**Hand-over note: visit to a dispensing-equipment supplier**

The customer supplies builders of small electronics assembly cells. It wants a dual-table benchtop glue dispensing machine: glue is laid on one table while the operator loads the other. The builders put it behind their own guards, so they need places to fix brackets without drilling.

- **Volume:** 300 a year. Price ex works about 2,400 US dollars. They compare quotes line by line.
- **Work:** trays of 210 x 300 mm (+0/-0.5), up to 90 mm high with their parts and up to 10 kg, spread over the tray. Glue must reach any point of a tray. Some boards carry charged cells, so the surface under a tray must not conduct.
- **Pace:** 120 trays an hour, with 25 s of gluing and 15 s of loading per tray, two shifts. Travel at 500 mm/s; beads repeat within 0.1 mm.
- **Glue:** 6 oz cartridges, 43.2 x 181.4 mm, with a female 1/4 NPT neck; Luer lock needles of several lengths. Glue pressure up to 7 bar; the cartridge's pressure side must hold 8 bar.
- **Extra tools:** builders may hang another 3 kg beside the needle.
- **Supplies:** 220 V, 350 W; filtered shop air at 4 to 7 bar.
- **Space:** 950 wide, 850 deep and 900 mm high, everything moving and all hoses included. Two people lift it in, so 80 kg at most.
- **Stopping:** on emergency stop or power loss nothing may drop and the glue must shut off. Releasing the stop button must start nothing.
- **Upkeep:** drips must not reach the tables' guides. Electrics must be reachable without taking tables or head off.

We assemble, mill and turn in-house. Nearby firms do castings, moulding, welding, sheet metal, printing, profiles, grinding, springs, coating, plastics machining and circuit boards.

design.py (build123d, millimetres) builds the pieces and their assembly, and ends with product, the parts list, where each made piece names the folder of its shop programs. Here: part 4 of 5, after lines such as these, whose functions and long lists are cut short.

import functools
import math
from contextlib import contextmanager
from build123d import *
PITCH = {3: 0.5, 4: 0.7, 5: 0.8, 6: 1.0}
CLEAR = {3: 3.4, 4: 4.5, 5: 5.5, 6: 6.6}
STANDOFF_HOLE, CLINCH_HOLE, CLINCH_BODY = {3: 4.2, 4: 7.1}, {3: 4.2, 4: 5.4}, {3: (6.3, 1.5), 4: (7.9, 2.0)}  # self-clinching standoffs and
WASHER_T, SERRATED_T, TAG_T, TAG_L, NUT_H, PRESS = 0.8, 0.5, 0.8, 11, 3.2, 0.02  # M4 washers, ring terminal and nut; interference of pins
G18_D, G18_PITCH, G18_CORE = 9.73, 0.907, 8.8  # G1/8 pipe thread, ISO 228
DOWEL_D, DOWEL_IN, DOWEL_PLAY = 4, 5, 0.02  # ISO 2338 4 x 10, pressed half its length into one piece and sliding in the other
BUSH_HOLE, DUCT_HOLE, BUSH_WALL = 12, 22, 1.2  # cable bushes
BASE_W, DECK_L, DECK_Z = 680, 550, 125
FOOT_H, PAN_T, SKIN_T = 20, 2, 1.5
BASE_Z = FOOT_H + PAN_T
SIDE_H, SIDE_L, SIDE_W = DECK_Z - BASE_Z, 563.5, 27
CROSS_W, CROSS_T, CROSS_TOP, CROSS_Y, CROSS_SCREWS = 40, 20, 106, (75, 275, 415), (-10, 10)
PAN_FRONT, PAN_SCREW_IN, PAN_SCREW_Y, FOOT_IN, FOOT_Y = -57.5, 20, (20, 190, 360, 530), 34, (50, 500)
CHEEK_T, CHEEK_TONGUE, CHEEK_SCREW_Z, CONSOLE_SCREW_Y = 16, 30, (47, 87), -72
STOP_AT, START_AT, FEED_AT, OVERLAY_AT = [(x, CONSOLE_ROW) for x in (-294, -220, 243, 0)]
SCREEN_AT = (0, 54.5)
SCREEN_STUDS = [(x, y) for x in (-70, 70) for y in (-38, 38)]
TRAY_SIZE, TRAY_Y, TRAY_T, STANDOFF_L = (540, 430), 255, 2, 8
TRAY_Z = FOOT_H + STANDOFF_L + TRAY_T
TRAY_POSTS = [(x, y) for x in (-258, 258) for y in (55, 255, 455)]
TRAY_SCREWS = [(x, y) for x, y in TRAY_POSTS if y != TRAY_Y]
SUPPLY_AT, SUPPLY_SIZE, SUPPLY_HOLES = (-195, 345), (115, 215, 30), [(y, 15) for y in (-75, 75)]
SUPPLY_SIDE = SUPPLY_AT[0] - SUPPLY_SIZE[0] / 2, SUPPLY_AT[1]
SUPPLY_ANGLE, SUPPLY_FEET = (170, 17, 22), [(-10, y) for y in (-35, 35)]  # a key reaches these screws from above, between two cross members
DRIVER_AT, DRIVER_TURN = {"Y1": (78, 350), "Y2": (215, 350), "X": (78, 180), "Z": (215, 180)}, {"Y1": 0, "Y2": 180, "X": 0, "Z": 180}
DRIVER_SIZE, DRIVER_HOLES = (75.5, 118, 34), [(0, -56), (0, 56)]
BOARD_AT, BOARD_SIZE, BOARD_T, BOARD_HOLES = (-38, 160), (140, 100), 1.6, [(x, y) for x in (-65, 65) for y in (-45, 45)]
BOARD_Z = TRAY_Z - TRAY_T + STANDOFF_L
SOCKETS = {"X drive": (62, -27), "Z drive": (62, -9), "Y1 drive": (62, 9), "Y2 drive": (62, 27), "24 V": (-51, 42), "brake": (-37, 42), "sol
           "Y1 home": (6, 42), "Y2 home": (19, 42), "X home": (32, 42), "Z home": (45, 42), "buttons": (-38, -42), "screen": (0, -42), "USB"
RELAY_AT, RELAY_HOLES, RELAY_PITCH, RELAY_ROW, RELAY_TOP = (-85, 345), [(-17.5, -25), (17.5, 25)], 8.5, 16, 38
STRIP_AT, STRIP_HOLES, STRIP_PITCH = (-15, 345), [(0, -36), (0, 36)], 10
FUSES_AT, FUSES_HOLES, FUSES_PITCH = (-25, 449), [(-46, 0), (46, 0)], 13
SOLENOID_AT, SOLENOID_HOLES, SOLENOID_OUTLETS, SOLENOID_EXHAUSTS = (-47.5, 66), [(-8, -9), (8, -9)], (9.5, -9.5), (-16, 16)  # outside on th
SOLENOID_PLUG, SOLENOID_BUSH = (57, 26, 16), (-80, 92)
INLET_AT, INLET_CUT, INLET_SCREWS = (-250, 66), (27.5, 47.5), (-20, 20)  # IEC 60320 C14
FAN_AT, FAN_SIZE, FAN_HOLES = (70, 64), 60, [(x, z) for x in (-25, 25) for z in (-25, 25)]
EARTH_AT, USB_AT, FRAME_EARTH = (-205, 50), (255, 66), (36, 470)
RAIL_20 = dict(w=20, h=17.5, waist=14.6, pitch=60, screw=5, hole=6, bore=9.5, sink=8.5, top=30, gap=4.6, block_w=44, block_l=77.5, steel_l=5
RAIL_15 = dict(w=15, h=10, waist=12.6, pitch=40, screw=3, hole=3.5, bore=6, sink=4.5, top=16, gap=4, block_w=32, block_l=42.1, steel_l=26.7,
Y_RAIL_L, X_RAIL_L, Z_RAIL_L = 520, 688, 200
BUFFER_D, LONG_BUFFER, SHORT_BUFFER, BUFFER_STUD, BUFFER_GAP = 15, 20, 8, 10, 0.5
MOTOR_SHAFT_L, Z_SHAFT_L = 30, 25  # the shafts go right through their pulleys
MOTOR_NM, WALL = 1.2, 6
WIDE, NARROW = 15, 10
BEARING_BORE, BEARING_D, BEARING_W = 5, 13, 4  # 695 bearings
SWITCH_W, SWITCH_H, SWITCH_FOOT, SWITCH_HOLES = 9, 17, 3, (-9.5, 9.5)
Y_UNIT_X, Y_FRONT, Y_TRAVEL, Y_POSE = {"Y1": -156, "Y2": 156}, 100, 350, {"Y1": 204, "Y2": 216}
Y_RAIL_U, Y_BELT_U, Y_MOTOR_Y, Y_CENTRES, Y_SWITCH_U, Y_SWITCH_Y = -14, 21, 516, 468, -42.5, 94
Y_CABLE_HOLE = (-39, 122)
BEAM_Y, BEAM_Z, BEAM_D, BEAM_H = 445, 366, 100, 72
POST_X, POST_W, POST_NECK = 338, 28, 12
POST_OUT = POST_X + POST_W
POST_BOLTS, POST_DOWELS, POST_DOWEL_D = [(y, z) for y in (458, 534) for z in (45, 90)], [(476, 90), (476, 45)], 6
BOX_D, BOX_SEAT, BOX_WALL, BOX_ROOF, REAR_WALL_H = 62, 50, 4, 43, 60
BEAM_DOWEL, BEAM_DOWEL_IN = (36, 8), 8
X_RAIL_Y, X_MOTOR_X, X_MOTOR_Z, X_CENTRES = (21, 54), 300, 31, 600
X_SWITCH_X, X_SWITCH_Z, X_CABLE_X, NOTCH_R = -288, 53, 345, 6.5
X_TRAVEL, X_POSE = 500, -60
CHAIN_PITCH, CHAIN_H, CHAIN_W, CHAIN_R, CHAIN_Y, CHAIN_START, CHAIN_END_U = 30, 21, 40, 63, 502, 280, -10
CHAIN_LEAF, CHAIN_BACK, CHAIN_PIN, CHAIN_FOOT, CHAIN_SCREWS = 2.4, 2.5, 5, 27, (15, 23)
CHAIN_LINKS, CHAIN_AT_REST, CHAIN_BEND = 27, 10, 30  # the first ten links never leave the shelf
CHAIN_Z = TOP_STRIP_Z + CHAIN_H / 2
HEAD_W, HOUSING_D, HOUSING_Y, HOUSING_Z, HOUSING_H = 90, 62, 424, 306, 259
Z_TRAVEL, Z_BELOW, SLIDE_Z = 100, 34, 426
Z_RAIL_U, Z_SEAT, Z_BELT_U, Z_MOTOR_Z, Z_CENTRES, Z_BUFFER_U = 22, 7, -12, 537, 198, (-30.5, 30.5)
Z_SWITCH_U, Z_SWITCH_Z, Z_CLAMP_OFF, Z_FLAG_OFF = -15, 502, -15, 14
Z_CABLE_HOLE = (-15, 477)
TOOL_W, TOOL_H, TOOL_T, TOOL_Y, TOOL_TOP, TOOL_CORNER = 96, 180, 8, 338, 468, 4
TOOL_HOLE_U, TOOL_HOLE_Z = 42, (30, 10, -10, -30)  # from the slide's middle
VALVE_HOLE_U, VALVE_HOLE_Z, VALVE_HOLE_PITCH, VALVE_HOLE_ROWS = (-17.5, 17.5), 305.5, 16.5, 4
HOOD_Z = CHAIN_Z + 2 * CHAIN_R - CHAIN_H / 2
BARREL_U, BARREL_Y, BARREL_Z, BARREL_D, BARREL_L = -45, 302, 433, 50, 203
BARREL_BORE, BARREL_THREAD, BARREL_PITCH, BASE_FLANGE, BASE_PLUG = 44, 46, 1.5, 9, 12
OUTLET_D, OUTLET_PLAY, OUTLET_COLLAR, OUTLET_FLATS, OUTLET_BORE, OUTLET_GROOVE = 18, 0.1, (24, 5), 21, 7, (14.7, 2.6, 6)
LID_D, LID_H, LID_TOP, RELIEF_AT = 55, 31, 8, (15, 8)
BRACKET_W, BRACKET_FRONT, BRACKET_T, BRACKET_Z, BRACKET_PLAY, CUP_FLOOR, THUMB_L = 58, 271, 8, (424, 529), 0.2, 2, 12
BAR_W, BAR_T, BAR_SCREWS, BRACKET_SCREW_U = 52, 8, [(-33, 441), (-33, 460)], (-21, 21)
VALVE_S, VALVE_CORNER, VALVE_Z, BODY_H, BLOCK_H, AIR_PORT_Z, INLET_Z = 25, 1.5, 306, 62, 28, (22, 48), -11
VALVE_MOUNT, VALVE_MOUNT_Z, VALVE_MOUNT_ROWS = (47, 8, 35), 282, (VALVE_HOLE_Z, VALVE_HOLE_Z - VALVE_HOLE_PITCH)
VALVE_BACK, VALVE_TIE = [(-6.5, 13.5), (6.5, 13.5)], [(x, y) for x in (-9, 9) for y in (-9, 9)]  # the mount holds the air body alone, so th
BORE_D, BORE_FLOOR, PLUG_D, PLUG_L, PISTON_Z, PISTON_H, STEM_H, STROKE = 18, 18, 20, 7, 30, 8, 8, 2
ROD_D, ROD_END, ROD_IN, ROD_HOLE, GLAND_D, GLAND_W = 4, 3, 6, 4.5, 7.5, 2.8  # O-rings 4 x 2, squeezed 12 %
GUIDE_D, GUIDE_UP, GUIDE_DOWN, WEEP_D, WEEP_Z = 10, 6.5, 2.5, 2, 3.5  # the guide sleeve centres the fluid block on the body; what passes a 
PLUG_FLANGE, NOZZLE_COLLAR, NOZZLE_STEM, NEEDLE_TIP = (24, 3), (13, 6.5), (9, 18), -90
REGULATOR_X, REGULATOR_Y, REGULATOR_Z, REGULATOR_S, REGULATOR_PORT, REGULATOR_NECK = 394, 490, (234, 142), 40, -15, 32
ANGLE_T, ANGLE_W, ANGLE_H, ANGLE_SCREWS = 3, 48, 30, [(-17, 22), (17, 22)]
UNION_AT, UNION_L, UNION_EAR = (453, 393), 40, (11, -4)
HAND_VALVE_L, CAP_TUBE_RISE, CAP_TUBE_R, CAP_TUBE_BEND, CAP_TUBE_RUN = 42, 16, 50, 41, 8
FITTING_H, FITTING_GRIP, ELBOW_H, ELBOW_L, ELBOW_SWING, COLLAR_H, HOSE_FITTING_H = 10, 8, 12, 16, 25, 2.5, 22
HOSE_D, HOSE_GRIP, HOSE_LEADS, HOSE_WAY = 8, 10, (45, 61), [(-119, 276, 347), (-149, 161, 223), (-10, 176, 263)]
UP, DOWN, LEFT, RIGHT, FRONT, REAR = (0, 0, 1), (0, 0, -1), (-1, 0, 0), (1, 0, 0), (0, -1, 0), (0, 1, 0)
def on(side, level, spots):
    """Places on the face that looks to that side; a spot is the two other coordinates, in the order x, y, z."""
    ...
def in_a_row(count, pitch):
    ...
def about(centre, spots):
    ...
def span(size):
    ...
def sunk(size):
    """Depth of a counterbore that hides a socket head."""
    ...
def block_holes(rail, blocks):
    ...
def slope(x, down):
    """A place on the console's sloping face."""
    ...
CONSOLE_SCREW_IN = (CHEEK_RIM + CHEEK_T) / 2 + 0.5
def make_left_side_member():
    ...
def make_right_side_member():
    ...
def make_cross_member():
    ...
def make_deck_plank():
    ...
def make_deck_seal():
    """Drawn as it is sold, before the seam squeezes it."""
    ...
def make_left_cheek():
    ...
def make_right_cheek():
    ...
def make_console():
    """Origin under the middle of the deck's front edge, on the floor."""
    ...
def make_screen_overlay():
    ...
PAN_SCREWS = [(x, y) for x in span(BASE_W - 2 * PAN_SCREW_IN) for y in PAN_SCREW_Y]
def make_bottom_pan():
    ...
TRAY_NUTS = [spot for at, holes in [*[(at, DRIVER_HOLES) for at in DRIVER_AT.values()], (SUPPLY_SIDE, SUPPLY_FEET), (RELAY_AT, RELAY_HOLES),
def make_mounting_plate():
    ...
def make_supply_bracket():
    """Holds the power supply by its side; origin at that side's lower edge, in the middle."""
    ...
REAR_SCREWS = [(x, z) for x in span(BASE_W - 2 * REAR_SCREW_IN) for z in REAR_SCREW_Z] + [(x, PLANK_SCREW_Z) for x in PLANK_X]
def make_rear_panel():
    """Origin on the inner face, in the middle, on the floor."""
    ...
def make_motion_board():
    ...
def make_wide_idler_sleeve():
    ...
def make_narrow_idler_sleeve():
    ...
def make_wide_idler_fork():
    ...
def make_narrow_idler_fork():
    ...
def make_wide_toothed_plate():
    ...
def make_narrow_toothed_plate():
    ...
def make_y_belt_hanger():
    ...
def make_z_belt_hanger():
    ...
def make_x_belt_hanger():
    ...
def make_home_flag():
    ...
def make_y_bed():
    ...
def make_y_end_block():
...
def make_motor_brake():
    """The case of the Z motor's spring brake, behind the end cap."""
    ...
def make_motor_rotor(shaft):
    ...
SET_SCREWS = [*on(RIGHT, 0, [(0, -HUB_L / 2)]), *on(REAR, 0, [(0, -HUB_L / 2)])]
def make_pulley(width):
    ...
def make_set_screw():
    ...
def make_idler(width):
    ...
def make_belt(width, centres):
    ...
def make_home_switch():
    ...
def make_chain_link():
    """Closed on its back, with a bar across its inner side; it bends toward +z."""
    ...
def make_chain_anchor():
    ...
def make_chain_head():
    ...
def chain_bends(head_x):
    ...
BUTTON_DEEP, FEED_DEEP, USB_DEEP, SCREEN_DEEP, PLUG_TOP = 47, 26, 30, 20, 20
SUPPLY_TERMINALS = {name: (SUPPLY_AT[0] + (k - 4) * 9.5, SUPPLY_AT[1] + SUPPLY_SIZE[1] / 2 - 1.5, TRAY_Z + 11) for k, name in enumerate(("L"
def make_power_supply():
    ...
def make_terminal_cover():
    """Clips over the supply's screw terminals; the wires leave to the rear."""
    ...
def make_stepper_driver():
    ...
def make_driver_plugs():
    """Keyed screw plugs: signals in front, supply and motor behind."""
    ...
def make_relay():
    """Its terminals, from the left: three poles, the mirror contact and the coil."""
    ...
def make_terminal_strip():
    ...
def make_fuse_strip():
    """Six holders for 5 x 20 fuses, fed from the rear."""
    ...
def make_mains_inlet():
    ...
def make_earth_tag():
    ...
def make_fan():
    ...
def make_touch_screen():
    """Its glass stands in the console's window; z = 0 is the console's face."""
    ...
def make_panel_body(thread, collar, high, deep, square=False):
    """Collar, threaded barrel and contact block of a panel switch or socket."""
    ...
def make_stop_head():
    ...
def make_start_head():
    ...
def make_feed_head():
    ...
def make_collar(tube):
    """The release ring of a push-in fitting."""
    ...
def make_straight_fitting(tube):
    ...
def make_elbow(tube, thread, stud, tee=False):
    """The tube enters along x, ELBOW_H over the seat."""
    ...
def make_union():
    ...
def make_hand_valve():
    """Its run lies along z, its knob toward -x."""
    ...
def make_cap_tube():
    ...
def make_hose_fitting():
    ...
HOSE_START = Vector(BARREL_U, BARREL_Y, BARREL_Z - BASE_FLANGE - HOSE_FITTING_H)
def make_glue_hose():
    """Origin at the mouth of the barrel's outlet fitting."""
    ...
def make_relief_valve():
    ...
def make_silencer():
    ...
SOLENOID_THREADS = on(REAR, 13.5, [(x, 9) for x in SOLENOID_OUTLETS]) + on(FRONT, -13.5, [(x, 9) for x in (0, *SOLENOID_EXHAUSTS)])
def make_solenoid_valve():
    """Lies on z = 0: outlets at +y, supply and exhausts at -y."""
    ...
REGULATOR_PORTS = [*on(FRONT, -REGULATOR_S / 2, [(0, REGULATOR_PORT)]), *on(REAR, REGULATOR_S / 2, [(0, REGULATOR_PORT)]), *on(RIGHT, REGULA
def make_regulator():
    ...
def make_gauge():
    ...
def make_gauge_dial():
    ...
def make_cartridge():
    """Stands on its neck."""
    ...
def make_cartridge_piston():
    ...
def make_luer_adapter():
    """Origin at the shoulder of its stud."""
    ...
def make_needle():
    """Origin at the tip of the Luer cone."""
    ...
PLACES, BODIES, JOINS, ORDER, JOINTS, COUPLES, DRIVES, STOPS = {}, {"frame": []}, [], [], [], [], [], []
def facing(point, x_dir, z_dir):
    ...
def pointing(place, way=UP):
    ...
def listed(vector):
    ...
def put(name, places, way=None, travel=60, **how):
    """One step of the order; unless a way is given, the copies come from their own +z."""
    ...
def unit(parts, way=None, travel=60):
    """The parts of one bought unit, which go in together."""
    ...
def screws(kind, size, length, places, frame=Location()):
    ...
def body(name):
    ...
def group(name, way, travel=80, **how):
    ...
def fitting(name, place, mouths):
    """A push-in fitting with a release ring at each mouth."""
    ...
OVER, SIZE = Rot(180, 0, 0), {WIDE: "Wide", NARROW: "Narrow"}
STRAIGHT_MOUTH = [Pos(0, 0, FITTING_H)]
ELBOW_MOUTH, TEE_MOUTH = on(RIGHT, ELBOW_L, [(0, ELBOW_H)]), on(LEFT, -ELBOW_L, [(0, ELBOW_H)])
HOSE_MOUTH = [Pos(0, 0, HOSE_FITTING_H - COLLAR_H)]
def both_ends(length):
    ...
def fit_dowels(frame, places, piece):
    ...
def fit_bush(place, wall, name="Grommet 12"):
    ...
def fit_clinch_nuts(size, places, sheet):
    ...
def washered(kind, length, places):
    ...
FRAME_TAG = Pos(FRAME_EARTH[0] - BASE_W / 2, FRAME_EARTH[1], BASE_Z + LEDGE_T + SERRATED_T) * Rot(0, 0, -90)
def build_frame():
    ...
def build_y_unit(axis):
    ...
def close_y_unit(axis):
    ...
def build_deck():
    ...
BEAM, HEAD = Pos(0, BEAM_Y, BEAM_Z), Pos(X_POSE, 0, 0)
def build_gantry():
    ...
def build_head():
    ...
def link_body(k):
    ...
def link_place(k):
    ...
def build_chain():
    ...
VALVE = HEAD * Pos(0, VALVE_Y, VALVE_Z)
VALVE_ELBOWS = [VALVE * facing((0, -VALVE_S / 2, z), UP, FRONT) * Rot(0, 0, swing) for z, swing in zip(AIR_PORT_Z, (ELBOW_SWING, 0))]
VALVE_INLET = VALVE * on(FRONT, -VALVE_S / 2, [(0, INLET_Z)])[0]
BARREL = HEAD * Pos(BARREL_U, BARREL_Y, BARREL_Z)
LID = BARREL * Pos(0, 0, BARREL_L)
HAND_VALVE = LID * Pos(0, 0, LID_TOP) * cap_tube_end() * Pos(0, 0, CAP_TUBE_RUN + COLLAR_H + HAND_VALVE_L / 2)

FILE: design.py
def build_valve():
    with group("valve", FRONT):
        put("Valve body", VALVE)
        put("Rod seal", VALVE * Pos(0, 0, GUIDE_UP + GLAND_W / 2), DOWN, 12)
        put("Guide sleeve", VALVE * Pos(0, 0, -GUIDE_DOWN), DOWN, 12)
        with group("fluid block", DOWN, 10):
            put("Fluid block", VALVE)
            put("Rod seal", VALVE * Pos(0, 0, -GUIDE_DOWN - GLAND_W / 2), UP, 8)
            with group("nozzle", DOWN, 18):
                nozzle = put("Nozzle", VALVE * Pos(0, 0, NOZZLE_Z))
                put("Nozzle seal", VALVE * Pos(0, 0, NOZZLE_Z + NOZZLE_GROOVE[2]), in_place="opened")
            adapter = put("Luer adapter", VALVE * Pos(0, 0, NOZZLE_Z + NOZZLE_END), DOWN, 8)
        screws("Cap", 3, 35, on(DOWN, -BLOCK_H, VALVE_TIE), VALVE)
        with body("needle rod"), group("needle rod", UP, 90):
            piston = put("Valve piston", VALVE * Pos(0, 0, PISTON_Z))
            JOINS.append([put("Valve rod", VALVE * Pos(0, 0, ROD_Z), DOWN, 10), piston, "press"])
            put("Piston seal", VALVE * Pos(0, 0, PISTON_Z + PISTON_H / 2), in_place="opened")
        put("Valve spring", VALVE * Pos(0, 0, PISTON_Z + PISTON_H), travel=30)
        with group("valve cap", UP, 25):
            put("Valve cap", VALVE * Pos(0, 0, BODY_H))
            put("Cap seal", VALVE * Pos(0, 0, BODY_H - PLUG_GROOVE[1] / 2), in_place="opened")
        put("Sealing nut M5", VALVE * Pos(0, 0, BODY_H + PLUG_FLANGE[1]), travel=6)
        stroke_screw = screws("Bright", 5, 25, [Pos(0, 0, PISTON_Z + PISTON_H + STEM_H + STROKE + 25)], VALVE)
        for place in VALVE_ELBOWS:
            fitting("Valve elbow", place, ELBOW_MOUTH)
        inlet = fitting("Hose fitting", VALVE_INLET, HOSE_MOUTH)
        with group("valve mount", REAR, 10):
            mount = HEAD * Pos(0, TOOL_Y - VALVE_MOUNT[1], VALVE_MOUNT_Z)
            fit_dowels(mount, VALVE_PINS, put("Valve mount", mount))
        screws("Sunk", 3, 12, on(REAR, TOOL_Y, about((0, VALVE_Z), VALVE_BACK)), HEAD)
    screws("Cap", 4, 10, on(FRONT, TOOL_Y - VALVE_MOUNT[1] + sunk(4), [(u, VALVE_HOLE_Z) for u in VALVE_HOLE_U]), HEAD)
    JOINS.append([put("Needle", VALVE * Pos(0, 0, LUER_Z), DOWN, 8), adapter, "press"])  # drawn onto the 6 % cone by a turn of the Luer lock
    JOINTS.append({"name": "valve", "type": "slide", "on": "slide", "moves": "needle rod", "at": listed(VALVE.position), "axis": list(UP), "range": [0, STROKE]})
    STOPS.extend([{"joint": "valve", "at": 0, "between": ["Valve rod-1", nozzle]}, {"joint": "valve", "at": STROKE, "between": [piston, stroke_screw]}])
    return inlet


def build_tool():
    put("Tool plate", HEAD * Pos(0, TOOL_Y, TOOL_TOP), FRONT)
    screws("Cap", 4, 12, on(FRONT, TOOL_Y + sunk(4), [(u, SLIDE_Z + z) for u in span(2 * TOOL_HOLE_U) for z in TOOL_HOLE_Z[::2]]), HEAD)
    inlet = build_valve()
    bar = HEAD * Pos(BARREL_U, BAR_Y, 0)
    with group("barrel holder", FRONT):
        put("Barrel bar", bar * Pos(0, 0, BAR_LOW))
        for name, z in zip(("Lower barrel bracket", "Upper barrel bracket"), BRACKET_Z):
            put(name, HEAD * Pos(BARREL_U, BARREL_Y, z), FRONT)
        screws("Sunk", 3, 16, on(REAR, BAR_T, BAR_BRACKET_SCREWS), bar)
    screws("Cap", 4, 10, on(FRONT, BAR_Y + sunk(4), BAR_SCREWS), HEAD)
    with group("barrel", UP, 140):
        put("Barrel", BARREL)
        with group("barrel base", DOWN, 15):
            put("Barrel base", BARREL)
            put("Base seal", BARREL * Pos(0, 0, THREAD_RELIEF / 2), in_place="opened")
    put("Thumb screw", [HEAD * place for place in on(FRONT, BARREL_Y - BARREL_D / 2 - THUMB_L, [(BARREL_U, z + BRACKET_T / 2) for z in BRACKET_Z])], travel=10)
    with group("cartridge", UP, BARREL_L + 40):
        put("Outlet adapter", BARREL)
        put("Outlet seal", BARREL * Pos(0, 0, OUTLET_GROOVE[2]), in_place="opened")
        outlet = fitting("Hose fitting", BARREL * Pos(0, 0, -BASE_FLANGE) * OVER, HOSE_MOUTH)
        unit([("Cartridge", BARREL * Pos(0, 0, OUTLET_TOP)), ("Cartridge piston", BARREL * Pos(0, 0, BARREL_L - 40))], travel=15)
    with group("barrel cap", UP, 30):
        put("Barrel cap", LID)
        put("Barrel cap seal", LID * Pos(0, 0, sum(LID_GROOVE[1:]) / 2), in_place="opened")
        top = LID * Pos(0, 0, LID_TOP)
        put("Relief valve", top * Pos(*RELIEF_AT), travel=8)
        socket = fitting("Straight 6", top, STRAIGHT_MOUTH)
    tube = put("Cap tube", top, travel=15)
    valve = fitting("Hand valve", HAND_VALVE, both_ends(HAND_VALVE_L))
    hose = put("Glue hose", HEAD * Pos(HOSE_START), in_place="threaded")
    JOINS.extend([[tube, socket, "press"], [tube, valve, "press"], [hose, inlet, "press"], [hose, outlet, "press"]])  # gripped by the fittings' collets


REGULATORS = [Pos(REGULATOR_X, REGULATOR_Y, z) for z in REGULATOR_Z]
AIR_INLETS = [place * facing((0, REGULATOR_S / 2, REGULATOR_PORT), DOWN, REAR) for place in REGULATORS]
UNION = Pos(POST_OUT + 6.5, *UNION_AT)


def build_regulators():
    outlet, _, gauge = REGULATOR_PORTS
    for k, place in enumerate(REGULATORS):
        with group(f"regulator {k + 1}", RIGHT):
            put("Regulator", place)
            put("Regulator bracket", place)
            put("Regulator nut", place * Pos(0, 0, ANGLE_T))
            JOINS.append([*unit([("Gauge", place * gauge), ("Gauge dial", place * gauge)], travel=12), "crimp"])  # one bought unit, closed by its bezel
            fitting("Straight 6", place * outlet, STRAIGHT_MOUTH)
            fitting("Tee 6", AIR_INLETS[k], ELBOW_MOUTH + TEE_MOUTH) if k else fitting("Elbow 6", AIR_INLETS[k], ELBOW_MOUTH)
        screws("Button", 4, 8, on(RIGHT, POST_OUT + ANGLE_T - REGULATOR_X, ANGLE_SCREWS), place)
    unit([("Union", UNION), *[("Union ring", UNION * mouth) for mouth in both_ends(UNION_L)]], RIGHT)
    screws("Button", 3, 8, on(RIGHT, -3.5, [UNION_EAR]), UNION)


DRIVERS = {axis: Pos(*at, TRAY_Z) * Rot(0, 0, DRIVER_TURN[axis]) for axis, at in DRIVER_AT.items()}


def build_electrics():
    tray = lambda centre, holes, high: on(UP, TRAY_Z + high, about(centre, holes))
    with group("pan", DOWN):
        pan = put("Bottom pan", Pos(0, 0, FOOT_H))
        JOINS.extend([post, pan, "press"] for post in put("Standoff M4x8", on(UP, FOOT_H, TRAY_POSTS), DOWN, 10))
        with group("electrics", UP):
            plate = put("Mounting plate", Pos(0, TRAY_Y, TRAY_Z))
            JOINS.extend([post, plate, "press"] for post in put("Standoff M3x8", tray(BOARD_AT, BOARD_HOLES, -TRAY_T), DOWN, 10))
            fit_clinch_nuts(4, on(DOWN, TRAY_Z - TRAY_T, TRAY_NUTS), plate)
            with group("supply", UP):
                side = Pos(*SUPPLY_SIDE, TRAY_Z)
                unit([("Power supply", Pos(*SUPPLY_AT, TRAY_Z)), ("Terminal cover", Pos(*SUPPLY_AT, TRAY_Z))])
                put("Supply bracket", side, LEFT, 20)
                washered("Button", 6, [side * place for place in on(LEFT, -TRAY_T, SUPPLY_HOLES)])  # a screw may enter the supply 4 mm at most
            screws("Cap", 4, 6, tray(SUPPLY_SIDE, SUPPLY_FEET, TRAY_T))
            for place in DRIVERS.values():
                unit([("Stepper driver", place), ("Driver plugs", place)])
                screws("Cap", 4, 8, on(UP, 3, DRIVER_HOLES), place)
            put("Relay", Pos(*RELAY_AT, TRAY_Z))
            screws("Cap", 4, 6, tray(RELAY_AT, RELAY_HOLES, 2))
            put("Terminal strip", Pos(*STRIP_AT, TRAY_Z))
            screws("Cap", 4, 10, tray(STRIP_AT, STRIP_HOLES, 6))
            put("Fuse strip", Pos(*FUSES_AT, TRAY_Z))
            screws("Cap", 4, 10, tray(FUSES_AT, FUSES_HOLES, 6))
            put("Motion board", Pos(*BOARD_AT, BOARD_Z))
            screws("Button", 3, 6, on(UP, BOARD_Z + BOARD_T, about(BOARD_AT, BOARD_HOLES)))
        screws("Button", 4, 8, on(UP, TRAY_Z, TRAY_SCREWS))
    screws("Button", 4, 10, on(DOWN, FOOT_H, PAN_SCREWS))
    feet = on(DOWN, FOOT_H, [(x, y) for x in span(BASE_W - 2 * FOOT_IN) for y in FOOT_Y])
    put("Foot", feet, travel=10)
    screws("Cap", 6, 16, [place * Pos(0, 0, 8) for place in feet])


def on_rear(spot):
    return facing((spot[0], SIDE_L + SKIN_T, spot[1]), LEFT, REAR)


def behind(place, depth=SKIN_T):
    """The place of a nut on the far side of a panel."""
    return place * Pos(0, 0, -depth) * OVER


SOLENOID = on_rear(SOLENOID_AT)
SOLENOID_PORTS = [SOLENOID * facing((x, 13.5, 9), UP, REAR) for x in SOLENOID_OUTLETS]
SOLENOID_FEED = SOLENOID * facing((0, -13.5, 9), UP, FRONT)


def build_rear_panel():
    with group("rear panel", REAR):
        panel = put("Rear panel", Pos(0, SIDE_L, 0))
        JOINS.append([put("Stud M4x12", on_rear(EARTH_AT) * OVER, REAR, 14), panel, "press"])
        put("Mains inlet", on_rear(INLET_AT), travel=40)
        ears = [on_rear(INLET_AT) * Pos(x, 0, 0) for x in INLET_SCREWS]
        screws("Sunk", 3, 8, [place * Pos(0, 0, 3) for place in ears])
        put("Nut M3", [behind(place) for place in ears], travel=6)
        put("Fan", behind(on_rear(FAN_AT)), travel=20)
        corners = [on_rear(spot) for spot in about(FAN_AT, FAN_HOLES)]
        screws("Button", 4, 20, corners)
        put("Nut M4", [behind(place, SKIN_T + 15) for place in corners], travel=6)
        depth = SKIN_T
        for name, thick, turn in (("Serrated washer", SERRATED_T, 0), ("Earth tag", TAG_T, -90), ("Nut M4", NUT_H, 0), ("Earth tag", TAG_T, 180), ("Nut M4", NUT_H, 0)):  # the inlet's earth has a nut of its own
            put(name, behind(on_rear(EARTH_AT), depth) * Rot(0, 0, turn), travel=12)
            depth += thick
        put("USB socket", on_rear(USB_AT), travel=40)
        put("Panel nut M22", behind(on_rear(USB_AT)), travel=40)
        fit_bush(on_rear(SOLENOID_BUSH), panel)
        with group("solenoid", REAR):
            put("Solenoid valve", SOLENOID)
            for place in SOLENOID_PORTS:
                fitting("Elbow 4", place, ELBOW_MOUTH)
            put("Silencer", [SOLENOID * place for place in SOLENOID_THREADS[3:]], travel=10)
            fitting("Elbow 6", SOLENOID_FEED, ELBOW_MOUTH)
        screws("Cap", 3, 25, on(UP, 18, SOLENOID_HOLES), SOLENOID)
        put("Nut M3", [behind(SOLENOID * Pos(*spot)) for spot in SOLENOID_HOLES], travel=8)
    screws("Button", 4, 10, [on_rear(spot) for spot in REAR_SCREWS])


def build_console():
    with group("console", FRONT, 100):
        console = put("Console", Location())
        studs = [slope(*SCREEN_AT) * Pos(*spot) * OVER for spot in SCREEN_STUDS]
        JOINS.extend([stud, console, "press"] for stud in put("Stud M3x8", studs, pointing(studs[0], DOWN), 10))
        put("Touch screen", slope(*SCREEN_AT), pointing(studs[0]), 10)
        put("Nut M3", [place * Pos(0, 0, SKIN_T + 2) for place in studs], travel=6)
        JOINS.append([put("Screen overlay", slope(*OVERLAY_AT), travel=5), console, "glue"])
        for name, at, thread in (("Stop", STOP_AT, 22), ("Start", START_AT, 22), ("Feed", FEED_AT, 16)):
            unit([(f"{name} button", slope(*at)), (f"{name} head", slope(*at))])
            put(f"Panel nut M{thread}", behind(slope(*at)), travel=50)
    screws("Button", 4, 8, on(DOWN, BASE_Z - SKIN_T, [(x, CONSOLE_SCREW_Y) for x in span(BASE_W - 2 * CONSOLE_SCREW_IN)]))


def build():
    build_frame()
    for axis in Y_UNIT_X:
        build_y_unit(axis)
    build_gantry()
    with body("head"):
        build_head()
    build_chain()
    build_electrics()  # wired from above, while the deck is open
    build_console()
    build_deck()
    build_rear_panel()
    for axis in Y_UNIT_X:
        close_y_unit(axis)
    with body("slide"):
        build_tool()
    build_regulators()


def copies(name, piece):
    return [place * piece for place in PLACES[name]]


# ---------------------------------------------------------------- wiring and tubes

BEND_RADIUS = 3.1  # in diameters
DUCT_Y, TROUGH_Y = (506, 512, 509), (514, 520, 517)
IN_CHAIN = {"barrel": 490.5, "open": 496, "shut": 500.5, "switch": 504.5, "brake": 508, "motor": 513}  # y of each tube and cable
BARREL_TUBE = [(-4, 476, 630), (-30, 445, 622), (-42, 405, 600), (-25, 372, 618), (5, 368, 668), (35, 355, 716), (31, 320, 743)]
VALVE_TUBE = [(-13, 295, 578), (-11, 240, 520), (-9, 228, 455), (-8, 268, 412)]


def runs(d, corners, on_body="frame", frame=Location()):
    """Straight runs with a round bend at each corner."""
    corners = [(frame * Pos(corner)).position for corner in corners]
    ways = [(b - a).normalized() for a, b in zip(corners, corners[1:])]
    points = [(corners[0], ways[0])]
    for corner, a, b in zip(corners[1:], ways, ways[1:]):
        reach = BEND_RADIUS * d * math.tan(math.radians(a.get_angle(b)) / 2)
        points += [(corner - a * reach, a), (corner + b * reach, b)]
    points.append((corners[-1], ways[-1]))
    apart = [points[0]] + [new for old, new in zip(points, points[1:]) if (new[0] - old[0]).length > 1]
    return [[on_body, listed(point), listed(way)] for point, way in apart]


def hanging(before, spots, after, on_body="frame", frame=Location()):
    """A free loop between two held lengths."""
    line = [Vector(before[-1][1]), *[(frame * Pos(spot)).position for spot in spots], Vector(after[0][1])]
    ways = [((b - a).normalized() + (c - b).normalized()).normalized() for a, b, c in zip(line, line[1:], line[2:])]
    return before + [[on_body, listed(point), listed(way)] for point, way in zip(line[1:], ways)] + after


def mouth(place, on_body="frame", entering=False):
    """A tube's end in a push-in fitting."""
    points = [[on_body, listed((place * Pos(0, 0, z)).position), listed(pointing(place, DOWN if entering else UP))] for z in (-5, COLLAR_H + 1)]
    return points[::-1] if entering else points


def in_chain(y):
    anchor = ["frame", [CHAIN_START + CHAIN_FOOT / 2, y, CHAIN_Z], list(LEFT)]
    links = [[link_body(k), listed((link_place(k) * Pos(CHAIN_PITCH / 2, CHAIN_Y - y, 0)).position), listed(pointing(link_place(k), RIGHT))] for k in range(CHAIN_AT_REST - 1, CHAIN_LINKS)]
    return [anchor, *links]


def socket(name, off=0):
    x, y = about(BOARD_AT, [SOCKETS[name]])[0]
    return x + off, y, BOARD_Z + BOARD_T


def driver_plug(axis, kind):
    return tuple((DRIVERS[axis] * Pos(6 - DRIVER_SIZE[0] / 2, {"signal": -29, "supply": 13, "motor": 33}[kind], PLUG_TOP)).position)


def strip_way(k, side):
    return STRIP_AT[0] + 6 * side, STRIP_AT[1] + in_a_row(6, STRIP_PITCH)[k], TRAY_Z + 14


def fuse_way(k, side):
    return FUSES_AT[0] + in_a_row(6, FUSES_PITCH)[k], FUSES_AT[1] + 16 * side, TRAY_Z + 14


def relay_way(k, side):
    return RELAY_AT[0] + in_a_row(5, RELAY_PITCH)[k], RELAY_AT[1] + RELAY_ROW * side, TRAY_Z + RELAY_TOP


def rise(start, level, *spots):
    """Up from a terminal, then level over the electrics."""
    return [start, *[(x, y, level) for x, y in (start[:2], *spots)]]


def bridge(start, end, level, *spots):
    return rise(start, level, *spots, end[:2]) + [end]


def wiring():
    cables, term, inlet = [], SUPPLY_TERMINALS, lambda x, z: (INLET_AT[0] + x, SIDE_L + SKIN_T - 32, INLET_AT[1] + z)
    lay = lambda d, finish, points: cables.append({"d": d, "finish": finish, "through": points})
    wire = lambda d, colour, corners: lay(d, f"{colour} plastic", runs(d, corners))
    at_back = lambda at, deep, u=0, v=0, lead=14: [(slope(*at) * Pos(u, v, -depth)).position for depth in (deep + lead, deep)]
    from_supply = lambda name, end, level, *spots: [term[name], *bridge((term[name][0], term[name][1] + 15, term[name][2]), end, level, *spots)]

    # mains and earth
    (x, z), first, second = EARTH_AT, SIDE_L - SERRATED_T - TAG_T, SIDE_L - SERRATED_T - 1.5 * TAG_T - NUT_H
    frame_x, frame_y, frame_z = (FRAME_TAG * Pos(0, TAG_L, TAG_T)).position
    for name, colour, pole in (("L", "brown", inlet(-7, 14)), ("N", "blue", inlet(7, 14))):
        wire(2.6, colour, [term[name], (term[name][0], 470, term[name][2]), (pole[0], 500, pole[2]), pole])
    wire(2.6, "green", [(x - TAG_L, first, z), (x - 2 * TAG_L, first, z), (x - 2 * TAG_L, 505, z), (INLET_AT[0], 505, z), inlet(0, -16)])
    wire(2.6, "green", from_supply("PE", (x + 1.3, second, z + TAG_L), 76))
    wire(2.6, "green", rise((x - 1.3, second, z + TAG_L), 71, (-222, 515), (frame_x + 12, 490), (frame_x + 12, frame_y)) + [(frame_x + 12, frame_y, frame_z), (frame_x, frame_y, frame_z)])

    # 24 V: over a fuse to the board, over two poles of the relay and fuses to the drivers; the terminal strip is the common return
    wire(3.6, "red", from_supply("+3", relay_way(0, 1), 81))
    wire(3.6, "black", from_supply("-3", strip_way(5, -1), 72))
    wire(3.6, "red", bridge(relay_way(1, 1), fuse_way(2, 1), 81))
    wire(3.6, "red", from_supply("+1", fuse_way(0, 1), 77))
    for k, (axis, plus, minus) in enumerate((("X", [(15, 390), (22, 240)], [(14, 240)]), ("Y1", [], []), ("Z", [(140, 400), (150, 250)], [(30, 280), (150, 240)]), ("Y2", [(140, 410)], [(30, 400), (140, 392)]))):
        x, y, z = driver_plug(axis, "supply")
        wire(2.4, "red", bridge(fuse_way(k + 2, -1), (x, y + 2.5, z), 70, *plus))
        wire(2.4, "black", bridge(strip_way(k + 1, 1), (x, y - 2.5, z), 67, *minus))
    wire(2, "red", bridge(fuse_way(0, -1), socket("24 V", -4), 66, (-50, 390), (-50, 250)))
    wire(2, "black", from_supply("-1", socket("24 V"), 63, (-125, 240)))

    # stop loop: fuse, then start button or the relay's own third pole, then stop button and coil; the coil's terminal feeds solenoid and brake
    stop, start = [[at_back(at, BUTTON_DEEP, u, 4) for u in (-4, 4)] for at in (STOP_AT, START_AT)]
    wire(2, "red", rise(fuse_way(1, -1), 73, (-44, 240), (-170, 215), (-216, 60)) + start[1])
    wire(2, "red", bridge(fuse_way(1, -1), relay_way(2, 1), 77))
    wire(2, "red", start[0][::-1] + stop[1])
    wire(2, "red", rise(relay_way(2, -1), 77, (-95, 290), (-285, 60)) + stop[1])
    wire(2, "red", rise(relay_way(4, -1), 80, (-78, 290), (-298, 60)) + stop[0])
    wire(2, "red", bridge(relay_way(4, -1), socket("24 V", 4), 76))
    wire(2, "black", bridge(relay_way(4, 1), strip_way(4, -1), 76))
    wire(1.6, "white", bridge(relay_way(3, -1), socket("relay", -2), 74))
    wire(1.6, "black", bridge(relay_way(3, 1), socket("relay", 2), 74, (-70, 382), (-40, 382), (-38, 250)))

    # signals
    for k, (at, deep) in enumerate(((STOP_AT, BUTTON_DEEP), (START_AT, BUTTON_DEEP), (FEED_AT, FEED_DEEP))):
        for colour, off in (("white", -1.25), ("black", 1.25)):
            wire(1.6, colour, rise(socket("buttons", 5 * (k - 1) + off), 56 + off, (at[0] + 2 * off, 35)) + at_back(at, deep, 2 * off, -3))
    wire(4, "grey", rise(socket("screen"), 62, (SCREEN_AT[0], 25)) + at_back(SCREEN_AT, SCREEN_DEEP))
    for axis, spots in (("X", []), ("Z", [(50, 105), (150, 105), (272, 150)]), ("Y1", [(8, 225)]), ("Y2", [(50, 265), (150, 280), (272, 300)])):
        wire(3.5, "grey", bridge(socket(f"{axis} drive"), driver_plug(axis, "signal"), 73 if axis in ("Z", "Y2") else 64.5, *spots))
    (x, z), plug = SOLENOID_BUSH, (SOLENOID * Pos(*SOLENOID_PLUG)).position
    wire(3, "black", rise(socket("solenoid"), 62, (-56, 260), (-56, 395), (x, 480)) + [(x, 530, z), (x, plug.Y + 18, z), plug + Vector(0, 18, 0), plug])
    wire(2.5, "black", rise(socket("fan"), 79, (-32, 260), (-32, 400), (FAN_AT[0] - 27, 500)) + [(FAN_AT[0] - 27, SIDE_L - 15, 79)])
    wire(4, "black", rise(socket("USB"), 80, (135, 118), (145, 440), (USB_AT[0], 470)) + [(USB_AT[0], 500, USB_AT[1]), (USB_AT[0], SIDE_L + SKIN_T - USB_DEEP, USB_AT[1])])

    # Y motors and switches
    for axis, x in Y_UNIT_X.items():
        plug = x + Y_BELT_U, Y_MOTOR_Y - MOTOR_PLUG[0], CROSS_TOP + MOTOR_PLUG[1]
        wire(5.5, "black", rise(driver_plug(axis, "motor"), 74, (plug[0], 420)) + [(plug[0], 466, plug[2] + 8), plug])
        hole = x + Y_CABLE_HOLE[0], Y_CABLE_HOLE[1]
        wire(3, "grey", rise(socket(f"{axis} home"), 76, hole) + [(*hole, CROSS_TOP + WALL + 9), (x + Y_SWITCH_U, Y_SWITCH_Y + 3.5, CROSS_TOP + WALL + 9)])

    # X and Z: up the right upright into the beam's trough
    def riser(start, level, lane, x, z, k):
        return rise(start, level, *lane) + [(275, DUCT_Y[k], z), (x, DUCT_Y[k], z), (x, DUCT_Y[k], 200), (x, TROUGH_Y[k], 300)]

    motor_x, switch_x, plug_y = POST_X + 13, POST_X + 8, BEAM_Y + BEAM_D - MOTOR_PLUG[1]
    hole = X_CABLE_X, BEAM_Z + X_MOTOR_Z
    wire(5.5, "black", riser(driver_plug("X", "motor"), 76, [(150, 262), (268, 270), (268, 440)], motor_x, 62, 1)[:-1] + [(motor_x, TROUGH_Y[1], 300), (hole[0], TROUGH_Y[1], hole[1]), (hole[0], 552, hole[1]),
         (hole[0] + 20, plug_y - 16, hole[1]), (hole[0] + 8, plug_y, hole[1]), (X_MOTOR_X + MOTOR_PLUG[0], plug_y, hole[1])])
    floor, wall = BEAM_Z + BOX_WALL + 4, BEAM_Y + BEAM_D - WALL - 2
    wire(3, "grey", riser(socket("X home"), 80, [(20, 248), (258, 256), (258, 450)], switch_x, 69, 1) + [(switch_x, 524, floor + 3), (250, 524, floor), (X_SWITCH_X, wall, floor), (X_SWITCH_X, wall, BEAM_Z + X_SWITCH_Z - SWITCH_W / 2)])
    top, plug = HOOD_Z + CHAIN_H / 2, (Z_BELT_U, HOUSING_Y - MOTOR_PLUG[1], Z_MOTOR_Z - MOTOR_PLUG[0])

    def to_head(d, colour, way, rising, x, k, corners):
        y = IN_CHAIN[way]
        up = [(x, TROUGH_Y[k], 385), (x - 20 - 2 * k, max(y, 510), 418), (x - 20 - 2 * k, y, CHAIN_Z), (CHAIN_START + CHAIN_FOOT, y, CHAIN_Z)]
        lay(d, f"{colour} plastic", runs(d, rising + up) + in_chain(y) + runs(d, [(0, y, top), (30, y, top), *corners], "head", HEAD))

    low, inside, brake_y = Z_CABLE_HOLE[1] - 1, HOUSING_Y - WALL - 3, HOUSING_Y - BRAKE_PLUG
    to_head(5.5, "black", "motor", riser(driver_plug("Z", "motor"), 69, [(278, 200), (278, 440)], motor_x, 62, 0), motor_x, 0, [(44, 513, 555), (44, 513, 520), (44, plug[1], 482), (plug[0], plug[1], 482), plug])
    to_head(3, "black", "brake", riser(socket("brake"), 83, [(-60, 236), (250, 244), (250, 450)], switch_x, 73.5, 2), switch_x, 2, [(39, 508, 555), (39, 508, 488), (plug[0], brake_y, 488), (plug[0], brake_y, plug[2])])
    to_head(3, "grey", "switch", riser(socket("Z home"), 80, [(30, 244), (254, 250), (254, 450)], switch_x, 69, 0), switch_x, 0,
            [(39, 504.5, 555), (39, 498, 520), (30, 448, low), (Z_SWITCH_U, 448, low), (Z_SWITCH_U, inside, low), (Z_SWITCH_U, inside, Z_SWITCH_Z - 13)])

    # air: the shop's hose, with filtered air, plugs into the tee; the upper regulator presses the cartridge, the lower one feeds the solenoid
    outlet = lambda k: mouth(REGULATORS[k] * REGULATOR_PORTS[0] * STRAIGHT_MOUTH[0])
    lay(6, "clear", mouth(AIR_INLETS[0] * ELBOW_MOUTH[0]) + mouth(AIR_INLETS[1] * TEE_MOUTH[0], entering=True))
    lay(6, "clear", hanging(outlet(0), [(402, 428, 203), (414, 412, 226), (392, 420, 300)], mouth(UNION * both_ends(UNION_L)[1], entering=True)))
    lay(6, "clear", hanging(outlet(1), [(420, 425, 108), (456, 432, 133), (459, 452, 215), (437, 485, 262), (400, 550, 238), (358, 592, 192), (290, 612, 140), (222, 625, 96), (108, 630, 70), (14, 675, 58), (-38, 650, 45)],
                            mouth(SOLENOID_FEED * ELBOW_MOUTH[0], entering=True)))

    # the three tubes to the slide hang free from the head, with slack for the whole of Z's stroke
    (x, y, z), lane = UNION.position, IN_CHAIN["barrel"]
    lead = runs(6, [(x, y, z + UNION_L / 2 - 5), (x, y, 436), (x, 567, 436), (331, 567, 448), (331, lane, CHAIN_Z), (CHAIN_START + CHAIN_FOOT, lane, CHAIN_Z)])
    barrel = lead + in_chain(lane) + runs(6, [(CHAIN_END_U, lane, top), (10, lane, top), (10, lane, top + 20)], "head", HEAD)
    lay(6, "clear", hanging(barrel, BARREL_TUBE, mouth(HAND_VALVE * both_ends(HAND_VALVE_L)[0], "slide", True), "slide", HEAD))
    for k, name in enumerate(("open", "shut")):
        y, off = IN_CHAIN[name], 5 * k
        up = runs(4, [(345 + off, 612, 350), (345 + off, 612, 400 + off), (325 - off, 558, 436), (325 - off, 528, CHAIN_Z), (325 - off, y, CHAIN_Z), (CHAIN_START + CHAIN_FOOT - 6, y, CHAIN_Z)])
        way = hanging(mouth(SOLENOID_PORTS[k] * ELBOW_MOUTH[0]), [(-40 + 4 * off, 652 - 2 * off, 88), (18, 672 - off, 80), (108, 624 - off, 79), (222, 615, 106 + off), (298, 612, 183 + off), (338 + off, 612, 245)], up)
        way += in_chain(y) + runs(4, [(CHAIN_END_U, y, top), (3, y, top), (3, y, top + 30), (-14 + off, 440, top + 10), (-14 + off, 365, top + 4)], "head", HEAD)
        lay(4, "clear", hanging(way, [(u + off, y, z) for u, y, z in VALVE_TUBE], mouth(VALVE_ELBOWS[k] * ELBOW_MOUTH[0], "slide", True), "slide", HEAD))
    return cables


def working_cycle():
    """The needle runs round a part on each table in turn, while the other table waits in front to be loaded."""
    show, pose, now = [], chain_bends(X_POSE), {"X": 0}

    def move(seconds, **to):
        count = math.ceil(abs(to.get("X", now["X"]) - now["X"]) / 10)
        for k in range(1, count + 1):
            part = {joint: round(now.get(joint, 0) + (value - now.get(joint, 0)) * k / count, 3) for joint, value in to.items()}
            bends = chain_bends(X_POSE + part["X"])
            links = {link_body(n): round(bends[n] - pose[n], 3) for n in range(CHAIN_AT_REST, CHAIN_LINKS)}
            show.append({"move": part | links, "seconds": round(seconds / count, 3), "steady": True})
        if not count:
            show.append({"move": to, "seconds": seconds})
        now.update(to)

    for table, other, x, y in (("Y1", "Y2", -130, 10), ("Y2", "Y1", 150, 0)):
        move(0.7, X=x, **{table: y, other: Y_FRONT - Y_POSE[other]})
        move(0.25, Z=-30)
        move(0.1, valve=STROKE)
        move(0.5, **{table: y + 140})
        move(0.3, X=x + 80)
        move(0.5, **{table: y})
        move(0.1, valve=0)
        move(0.25, Z=30)
    return show


# ---------------------------------------------------------------- list of pieces

SILVER, GREY, BLACK, ORANGE, BLUE = "#d4d6d8 anodised", "#d9dadb paint", "black plastic", "#d9640f plastic", "#1f5fd0 plastic"
AL, PROFILE, SHEET, STEEL, STAINLESS = "aluminium 6061-T6", "aluminium 6063-T6", "aluminium 5052-H32", "steel DC01", "stainless steel 303"


def thread(male, d, pitch, start, end, place=Location()):
    return {"male": male, "d": d, "pitch": pitch, "from": listed((place * Pos(0, 0, start)).position), "to": listed((place * Pos(0, 0, end)).position)}


def tapped_in(places, d, pitch, depth):
    return [thread(False, d, pitch, 0, -depth, place) for place in places]


def pipe_stud(length):
    return [thread(True, G18_D, G18_PITCH, 0, -length)]


def made(material, finish, **more):
    return {"material": material, "finish": finish, **more}


def bought(name, finish=None, material=None, grams=None, **more):
    return {"bought": name, **{key: value for key, value in (("finish", finish), ("material", material), ("grams", grams)) if value}, **more}


def with_folders(pieces):
    return {name: entry if "bought" in entry else {"folder": name.lower().replace(" ", "_"), **entry} for name, entry in pieces.items()}


def block_threads(rail):
    return tapped_in(on(UP, rail["top"], block_holes(rail, [0])), rail["screw"], PITCH[rail["screw"]], rail["deep"])


def panel_thread(d, pitch):
    return [thread(True, d, pitch, 0, -14)]


def screw_list():
    kinds = {"Cap": ("ISO4762", "blackened steel"), "Bright": ("ISO4762", "stainless steel"), "Button": ("ISO7380", "stainless steel"), "Sunk": ("ISO10642", "stainless steel")}
    words = {name: name.split(" screw ") for name in PLACES}
    return {name: bought(f"{kinds[kind][0]} {size[0]}", kinds[kind][1]) for name, (kind, *size) in words.items() if kind in kinds and size}


MOTOR, DRIVER = "stepper motor NEMA 23, 56 long, 2.8 A, 1.2 N m, shaft 8 x 30, front bearing 608 for 280 N on the shaft at 21 mm", "stepper driver 20 to 50 V, 4.2 A"
Z_MOTOR = "stepper motor NEMA 23 with spring-applied brake, 96 long, 2.8 A, 1.2 N m, shaft 8 x 25, front bearing 608 for 280 N on the shaft at 21 mm; brake 2 N m, 24 V 4 W"
SUPPLY = "enclosed power supply 220 V to 24 V 14.6 A 350 W, with terminal cover and M4 threads in its sides"

STOP, START, FEED = "emergency stop 22 mm, head 40, twist release, 2 NC, 10 A", "push button 22 mm, 2 NO", "square push button 16 mm, 1 NO"
GAUGE, CARTRIDGE = "pressure gauge 40 mm, G1/8 at the back, 10 bar", "glue cartridge 6 oz (177 ml) with piston, Semco type, 1/4 NPT neck"
HOSE_FITTING = "stainless push-in fitting G1/8 with sealing ring, 8 mm"
PULLEY_THREADS = [thread(False, 4, PITCH[4], 8, 3.5, place) for place in SET_SCREWS]


if __name__ == "__main__":
    build()
    assembly = Compound(children=[
        *copies("Left side member", make_left_side_member()),  # Left side member
        *copies("Right side member", make_right_side_member()),  # Right side member
        *copies("Deck plank", make_deck_plank()),  # Deck plank
        *copies("Y bed", make_y_bed()),  # Y bed
        *copies("Y cover", make_y_cover()),  # Y cover
        *copies("Left upright", make_left_upright()),  # Left upright
        *copies("Right upright", make_right_upright()),  # Right upright
        *copies("Beam", make_beam()),  # Beam
        *copies("Front cover", make_front_cover()),  # Front cover
        *copies("Z housing", make_z_housing()),  # Z housing
        *copies("Z ear", make_z_ear()),  # Z ear
        *copies("Cross member", make_cross_member()),  # Cross member
        *copies("Y end block", make_y_end_block()),  # Y end block
        *copies("X stop", make_x_stop()),  # X stop
        *copies("Wide idler fork", make_wide_idler_fork()),  # Wide idler fork
        *copies("Narrow idler fork", make_narrow_idler_fork()),  # Narrow idler fork
        *copies("Wide idler sleeve", make_wide_idler_sleeve()),  # Wide idler sleeve
        *copies("Narrow idler sleeve", make_narrow_idler_sleeve()),  # Narrow idler sleeve
        *copies("Wide toothed plate", make_wide_toothed_plate()),  # Wide toothed plate
        *copies("Narrow toothed plate", make_narrow_toothed_plate()),  # Narrow toothed plate
        *copies("X belt hanger", make_x_belt_hanger()),  # X belt hanger
        *copies("Y belt hanger", make_y_belt_hanger()),  # Y belt hanger
        *copies("Z belt hanger", make_z_belt_hanger()),  # Z belt hanger
        *copies("Z slide", make_z_slide()),  # Z slide
        *copies("Left cheek", make_left_cheek()),  # Left cheek
        *copies("Right cheek", make_right_cheek()),  # Right cheek
        *copies("Saddle", make_saddle()),  # Saddle
        *copies("Top strip", make_top_strip()),  # Top strip
        *copies("Left beam cap", make_left_beam_cap()),  # Left beam cap
        *copies("Right beam cap", make_right_beam_cap()),  # Right beam cap
        *copies("X carriage", make_x_carriage()),  # X carriage
        *copies("Z mount", make_z_mount()),  # Z mount
        *copies("Z top cap", make_z_top_cap()),  # Z top cap
        *copies("Z bottom cap", make_z_bottom_cap()),  # Z bottom cap
        *copies("Tool plate", make_tool_plate()),  # Tool plate
        *copies("Barrel bar", make_barrel_bar()),  # Barrel bar
        *copies("Upper barrel bracket", make_upper_barrel_bracket()),  # Upper barrel bracket
        *copies("Lower barrel bracket", make_lower_barrel_bracket()),  # Lower barrel bracket
        *copies("Valve mount", make_valve_mount()),  # Valve mount
        *copies("Y end plate", make_y_end_plate()),  # Y end plate
        *copies("Z cover", make_z_cover()),  # Z cover
        *copies("Belt guard", make_belt_guard()),  # Belt guard
        *copies("Console", make_console()),  # Console
        *copies("Rear panel", make_rear_panel()),  # Rear panel
        *copies("Bottom pan", make_bottom_pan()),  # Bottom pan
        *copies("Chain shelf", make_chain_shelf()),  # Chain shelf
        *copies("Chain bracket", make_chain_bracket()),  # Chain bracket
        *copies("Mounting plate", make_mounting_plate()),  # Mounting plate
        *copies("Supply bracket", make_supply_bracket()),  # Supply bracket
        *copies("Home flag", make_home_flag()),  # Home flag
        *copies("Regulator bracket", make_regulator_bracket()),  # Regulator bracket
        *copies("Screen overlay", make_screen_overlay()),  # Screen overlay
        *copies("Motion board", make_motion_board()),  # Motion board
        *copies("Fixture plate", make_fixture_plate()),  # Fixture plate
        *copies("Corner locator", make_corner_locator()),  # Corner locator
        *copies("Z spring", make_z_spring()),  # Z spring
        *copies("Valve spring", make_valve_spring()),  # Valve spring
        *copies("Barrel", make_barrel()),  # Barrel
        *copies("Barrel base", make_barrel_base()),  # Barrel base
        *copies("Barrel cap", make_barrel_cap()),  # Barrel cap
        *copies("Outlet adapter", make_outlet_adapter()),  # Outlet adapter
        *copies("Valve body", make_valve_body()),  # Valve body
        *copies("Fluid block", make_fluid_block()),  # Fluid block
        *copies("Valve cap", make_valve_cap()),  # Valve cap
        *copies("Nozzle", make_nozzle()),  # Nozzle
        *copies("Valve piston", make_valve_piston()),  # Valve piston
        *copies("Valve rod", make_valve_rod()),  # Valve rod
        *copies("Guide sleeve", make_guide_sleeve()),  # Guide sleeve
        *copies("Y rail", make_rail(RAIL_20, Y_RAIL_L)),  # Y rail
        *copies("X rail", make_rail(RAIL_15, X_RAIL_L)),  # X rail
        *copies("Z rail", make_rail(RAIL_15, Z_RAIL_L)),  # Z rail
        *copies("Y block", make_guide_block(RAIL_20)),  # Y block
        *copies("Head block", make_guide_block(RAIL_15)),  # Head block
        *copies("Deck seal", make_deck_seal()),  # Deck seal
        *copies("Long buffer", make_buffer(LONG_BUFFER)),  # Long buffer
        *copies("Short buffer", make_buffer(SHORT_BUFFER)),  # Short buffer
        *copies("Grommet 12", make_cable_bush(BUSH_HOLE, WALL)),  # Grommet 12
        *copies("Grommet 22", make_cable_bush(DUCT_HOLE, 10)),  # Grommet 22
        *copies("Serrated washer", ring(8, 4.3, SERRATED_T)),  # Serrated washer
        *copies("Washer M4", ring(9, 4.3, WASHER_T)),  # Washer M4
        *copies("Foot", make_pad(38, 32, FOOT_H, CLEAR[6], 14, 8)),  # Foot
        *copies("Motor flange", make_motor_flange()),  # Motor flange
        *copies("Motor stator", make_motor_stator()),  # Motor stator
        *copies("Motor end", make_motor_end()),  # Motor end
        *copies("Motor rotor", make_motor_rotor(MOTOR_SHAFT_L)),  # Motor rotor
        *copies("Z motor flange", make_motor_flange()),  # Z motor flange
        *copies("Z motor stator", make_motor_stator()),  # Z motor stator
        *copies("Z motor end", make_motor_end()),  # Z motor end
        *copies("Z motor brake", make_motor_brake()),  # Z motor brake
        *copies("Z motor rotor", make_motor_rotor(Z_SHAFT_L)),  # Z motor rotor
        *copies("Wide pulley", make_pulley(WIDE)),  # Wide pulley
        *copies("Wide idler", make_idler(WIDE)),  # Wide idler
        *copies("Narrow pulley", make_pulley(NARROW)),  # Narrow pulley
        *copies("Narrow idler", make_idler(NARROW)),  # Narrow idler
        *copies("Dowel 4x10", make_dowel(DOWEL_D, 2 * DOWEL_IN)),  # Dowel 4x10
        *copies("Dowel 6x20", make_dowel(6, POST_NECK + BEAM_DOWEL_IN)),  # Dowel 6x20
        *copies("Dowel 6x16", make_dowel(POST_DOWEL_D, 16)),  # Dowel 6x16
        *copies("Hole plug", make_hole_plug()),  # Hole plug
        *copies("Bearing outer ring", ring(BEARING_D, 8.2, BEARING_W)),  # Bearing outer ring
        *copies("Bearing inner ring", ring(7.6, BEARING_BORE, BEARING_W)),  # Bearing inner ring
        *copies("X belt", make_belt(WIDE, X_CENTRES)),  # X belt
        *copies("Y belt", make_belt(WIDE, Y_CENTRES)),  # Y belt
        *copies("Z belt", make_belt(NARROW, Z_CENTRES)),  # Z belt
        *copies("Home switch", make_home_switch()),  # Home switch
        *copies("Spring post", make_spring_post()),  # Spring post
        *copies("Chain link", make_chain_link()),  # Chain link
        *copies("Chain anchor", make_chain_anchor()),  # Chain anchor
        *copies("Chain head", make_chain_head()),  # Chain head
        *copies("Power supply", make_power_supply()),  # Power supply
        *copies("Terminal cover", make_terminal_cover()),  # Terminal cover
        *copies("Stepper driver", make_stepper_driver()),  # Stepper driver
        *copies("Driver plugs", make_driver_plugs()),  # Driver plugs
        *copies("Relay", make_relay()),  # Relay
        *copies("Terminal strip", make_terminal_strip()),  # Terminal strip
        *copies("Fuse strip", make_fuse_strip()),  # Fuse strip
        *copies("Mains inlet", make_mains_inlet()),  # Mains inlet
        *copies("Fan", make_fan()),  # Fan
        *copies("Earth tag", make_earth_tag()),  # Earth tag
        *copies("USB socket", make_panel_body(22, 27, 6, USB_DEEP)),  # USB socket
        *copies("Touch screen", make_touch_screen()),  # Touch screen
        *copies("Stop button", make_panel_body(22, 29, 11, BUTTON_DEEP)),  # Stop button
        *copies("Stop head", make_stop_head()),  # Stop head
        *copies("Start button", make_panel_body(22, 29, 11, BUTTON_DEEP)),  # Start button
        *copies("Start head", make_start_head()),  # Start head
        *copies("Feed button", make_panel_body(16, 18, 7, FEED_DEEP, square=True)),  # Feed button
        *copies("Feed head", make_feed_head()),  # Feed head
        *copies("Panel nut M22", make_ring_nut(22, 28, 6)),  # Panel nut M22
        *copies("Panel nut M16", make_ring_nut(16, 22, 6)),  # Panel nut M16
        *copies("Solenoid valve", make_solenoid_valve()),  # Solenoid valve
        *copies("Silencer", make_silencer()),  # Silencer
        *copies("Regulator", make_regulator()),  # Regulator
        *copies("Regulator nut", make_ring_nut(REGULATOR_NECK, 41, 8)),  # Regulator nut
        *copies("Gauge", make_gauge()),  # Gauge
        *copies("Gauge dial", make_gauge_dial()),  # Gauge dial
        *copies("Elbow 4", make_elbow(4, G18_D, 5.5)),  # Elbow 4
        *copies("Elbow 4 ring", make_collar(4)),  # Elbow 4 ring
        *copies("Straight 6", make_straight_fitting(6)),  # Straight 6
        *copies("Straight 6 ring", make_collar(6)),  # Straight 6 ring
        *copies("Elbow 6", make_elbow(6, G18_D, 5.5)),  # Elbow 6
        *copies("Elbow 6 ring", make_collar(6)),  # Elbow 6 ring
        *copies("Tee 6", make_elbow(6, G18_D, 5.5, tee=True)),  # Tee 6
        *copies("Tee 6 ring", make_collar(6)),  # Tee 6 ring
        *copies("Valve elbow", make_elbow(4, 5, 3)),  # Valve elbow
        *copies("Valve elbow ring", make_collar(4)),  # Valve elbow ring
        *copies("Union", make_union()),  # Union
        *copies("Union ring", make_collar(6)),  # Union ring
        *copies("Hand valve", make_hand_valve()),  # Hand valve
        *copies("Hand valve ring", make_collar(6)),  # Hand valve ring
        *copies("Cap tube", make_cap_tube()),  # Cap tube
        *copies("Glue hose", make_glue_hose()),  # Glue hose
        *copies("Hose fitting", make_hose_fitting()),  # Hose fitting
        *copies("Hose fitting ring", make_collar(HOSE_D)),  # Hose fitting ring
        *copies("Relief valve", make_relief_valve()),  # Relief valve
        *copies("Cartridge", make_cartridge()),  # Cartridge
        *copies("Cartridge piston", make_cartridge_piston()),  # Cartridge piston
        *copies("Needle", make_needle()),  # Needle
        *copies("Luer adapter", make_luer_adapter()),  # Luer adapter
        *copies("Thumb screw", make_thumb_screw(4, THUMB_L, 11, 5)),  # Thumb screw
        *copies("Rod seal", make_o_ring(4, 2)),  # Rod seal
        *copies("Nozzle seal", make_o_ring(5, 1.5)),  # Nozzle seal
        *copies("Outlet seal", make_o_ring(14.5, 2)),  # Outlet seal
        *copies("Base seal", make_o_ring(43, 2)),  # Base seal
        *copies("Barrel cap seal", make_o_ring(48, 2)),  # Barrel cap seal
        *copies("Piston seal", make_o_ring(14, 2)),  # Piston seal
        *copies("Cap seal", make_o_ring(18, 1.5)),  # Cap seal
        *copies("Standoff M4x8", ring(STANDOFF_HOLE[4], 4, STANDOFF_L)),  # Standoff M4x8
        *copies("Standoff M3x8", ring(STANDOFF_HOLE[3], 3, STANDOFF_L)),  # Standoff M3x8
        *copies("Stud M3x8", make_stud(3, 8)),  # Stud M3x8
        *copies("Stud M4x12", make_stud(4, 12)),  # Stud M4x12
        *copies("Clinch nut M3", make_clinch_nut(3)),  # Clinch nut M3
        *copies("Clinch nut M4", make_clinch_nut(4)),  # Clinch nut M4
        *copies("Nut M3", make_nut(3, 5.5, 2.4)),  # Nut M3
        *copies("Nut M4", make_nut(4, 7, NUT_H)),  # Nut M4
        *copies("Sealing nut M5", make_nut(5, 8, 4)),  # Sealing nut M5
        *copies("Set screw M4x5", make_set_screw()),  # Set screw M4x5
        *copies("Bright screw M4x20", make_cap_screw(4, 20)),  # Bright screw M4x20
        *copies("Bright screw M5x25", make_cap_screw(5, 25)),  # Bright screw M5x25
        *copies("Button screw M3x6", make_button_screw(3, 6)),  # Button screw M3x6
        *copies("Button screw M3x8", make_button_screw(3, 8)),  # Button screw M3x8
        *copies("Button screw M3x14", make_button_screw(3, 14)),  # Button screw M3x14
        *copies("Button screw M4x6", make_button_screw(4, 6)),  # Button screw M4x6
        *copies("Button screw M4x8", make_button_screw(4, 8)),  # Button screw M4x8
        *copies("Button screw M4x10", make_button_screw(4, 10)),  # Button screw M4x10
        *copies("Button screw M4x20", make_button_screw(4, 20)),  # Button screw M4x20
        *copies("Cap screw M3x10", make_cap_screw(3, 10)),  # Cap screw M3x10
        *copies("Cap screw M3x12", make_cap_screw(3, 12)),  # Cap screw M3x12
        *copies("Cap screw M3x16", make_cap_screw(3, 16)),  # Cap screw M3x16
        *copies("Cap screw M3x25", make_cap_screw(3, 25)),  # Cap screw M3x25
        *copies("Cap screw M3x35", make_cap_screw(3, 35)),  # Cap screw M3x35
        *copies("Cap screw M4x6", make_cap_screw(4, 6)),  # Cap screw M4x6
        *copies("Cap screw M4x8", make_cap_screw(4, 8)),  # Cap screw M4x8
        *copies("Cap screw M4x10", make_cap_screw(4, 10)),  # Cap screw M4x10
        *copies("Cap screw M4x12", make_cap_screw(4, 12)),  # Cap screw M4x12
        *copies("Cap screw M4x14", make_cap_screw(4, 14)),  # Cap screw M4x14
        *copies("Cap screw M4x16", make_cap_screw(4, 16)),  # Cap screw M4x16
        *copies("Cap screw M4x20", make_cap_screw(4, 20)),  # Cap screw M4x20
        *copies("Cap screw M4x25", make_cap_screw(4, 25)),  # Cap screw M4x25
        *copies("Cap screw M4x45", make_cap_screw(4, 45)),  # Cap screw M4x45
        *copies("Cap screw M5x10", make_cap_screw(5, 10)),  # Cap screw M5x10
        *copies("Cap screw M5x16", make_cap_screw(5, 16)),  # Cap screw M5x16
        *copies("Cap screw M6x16", make_cap_screw(6, 16)),  # Cap screw M6x16
        *copies("Cap screw M6x20", make_cap_screw(6, 20)),  # Cap screw M6x20
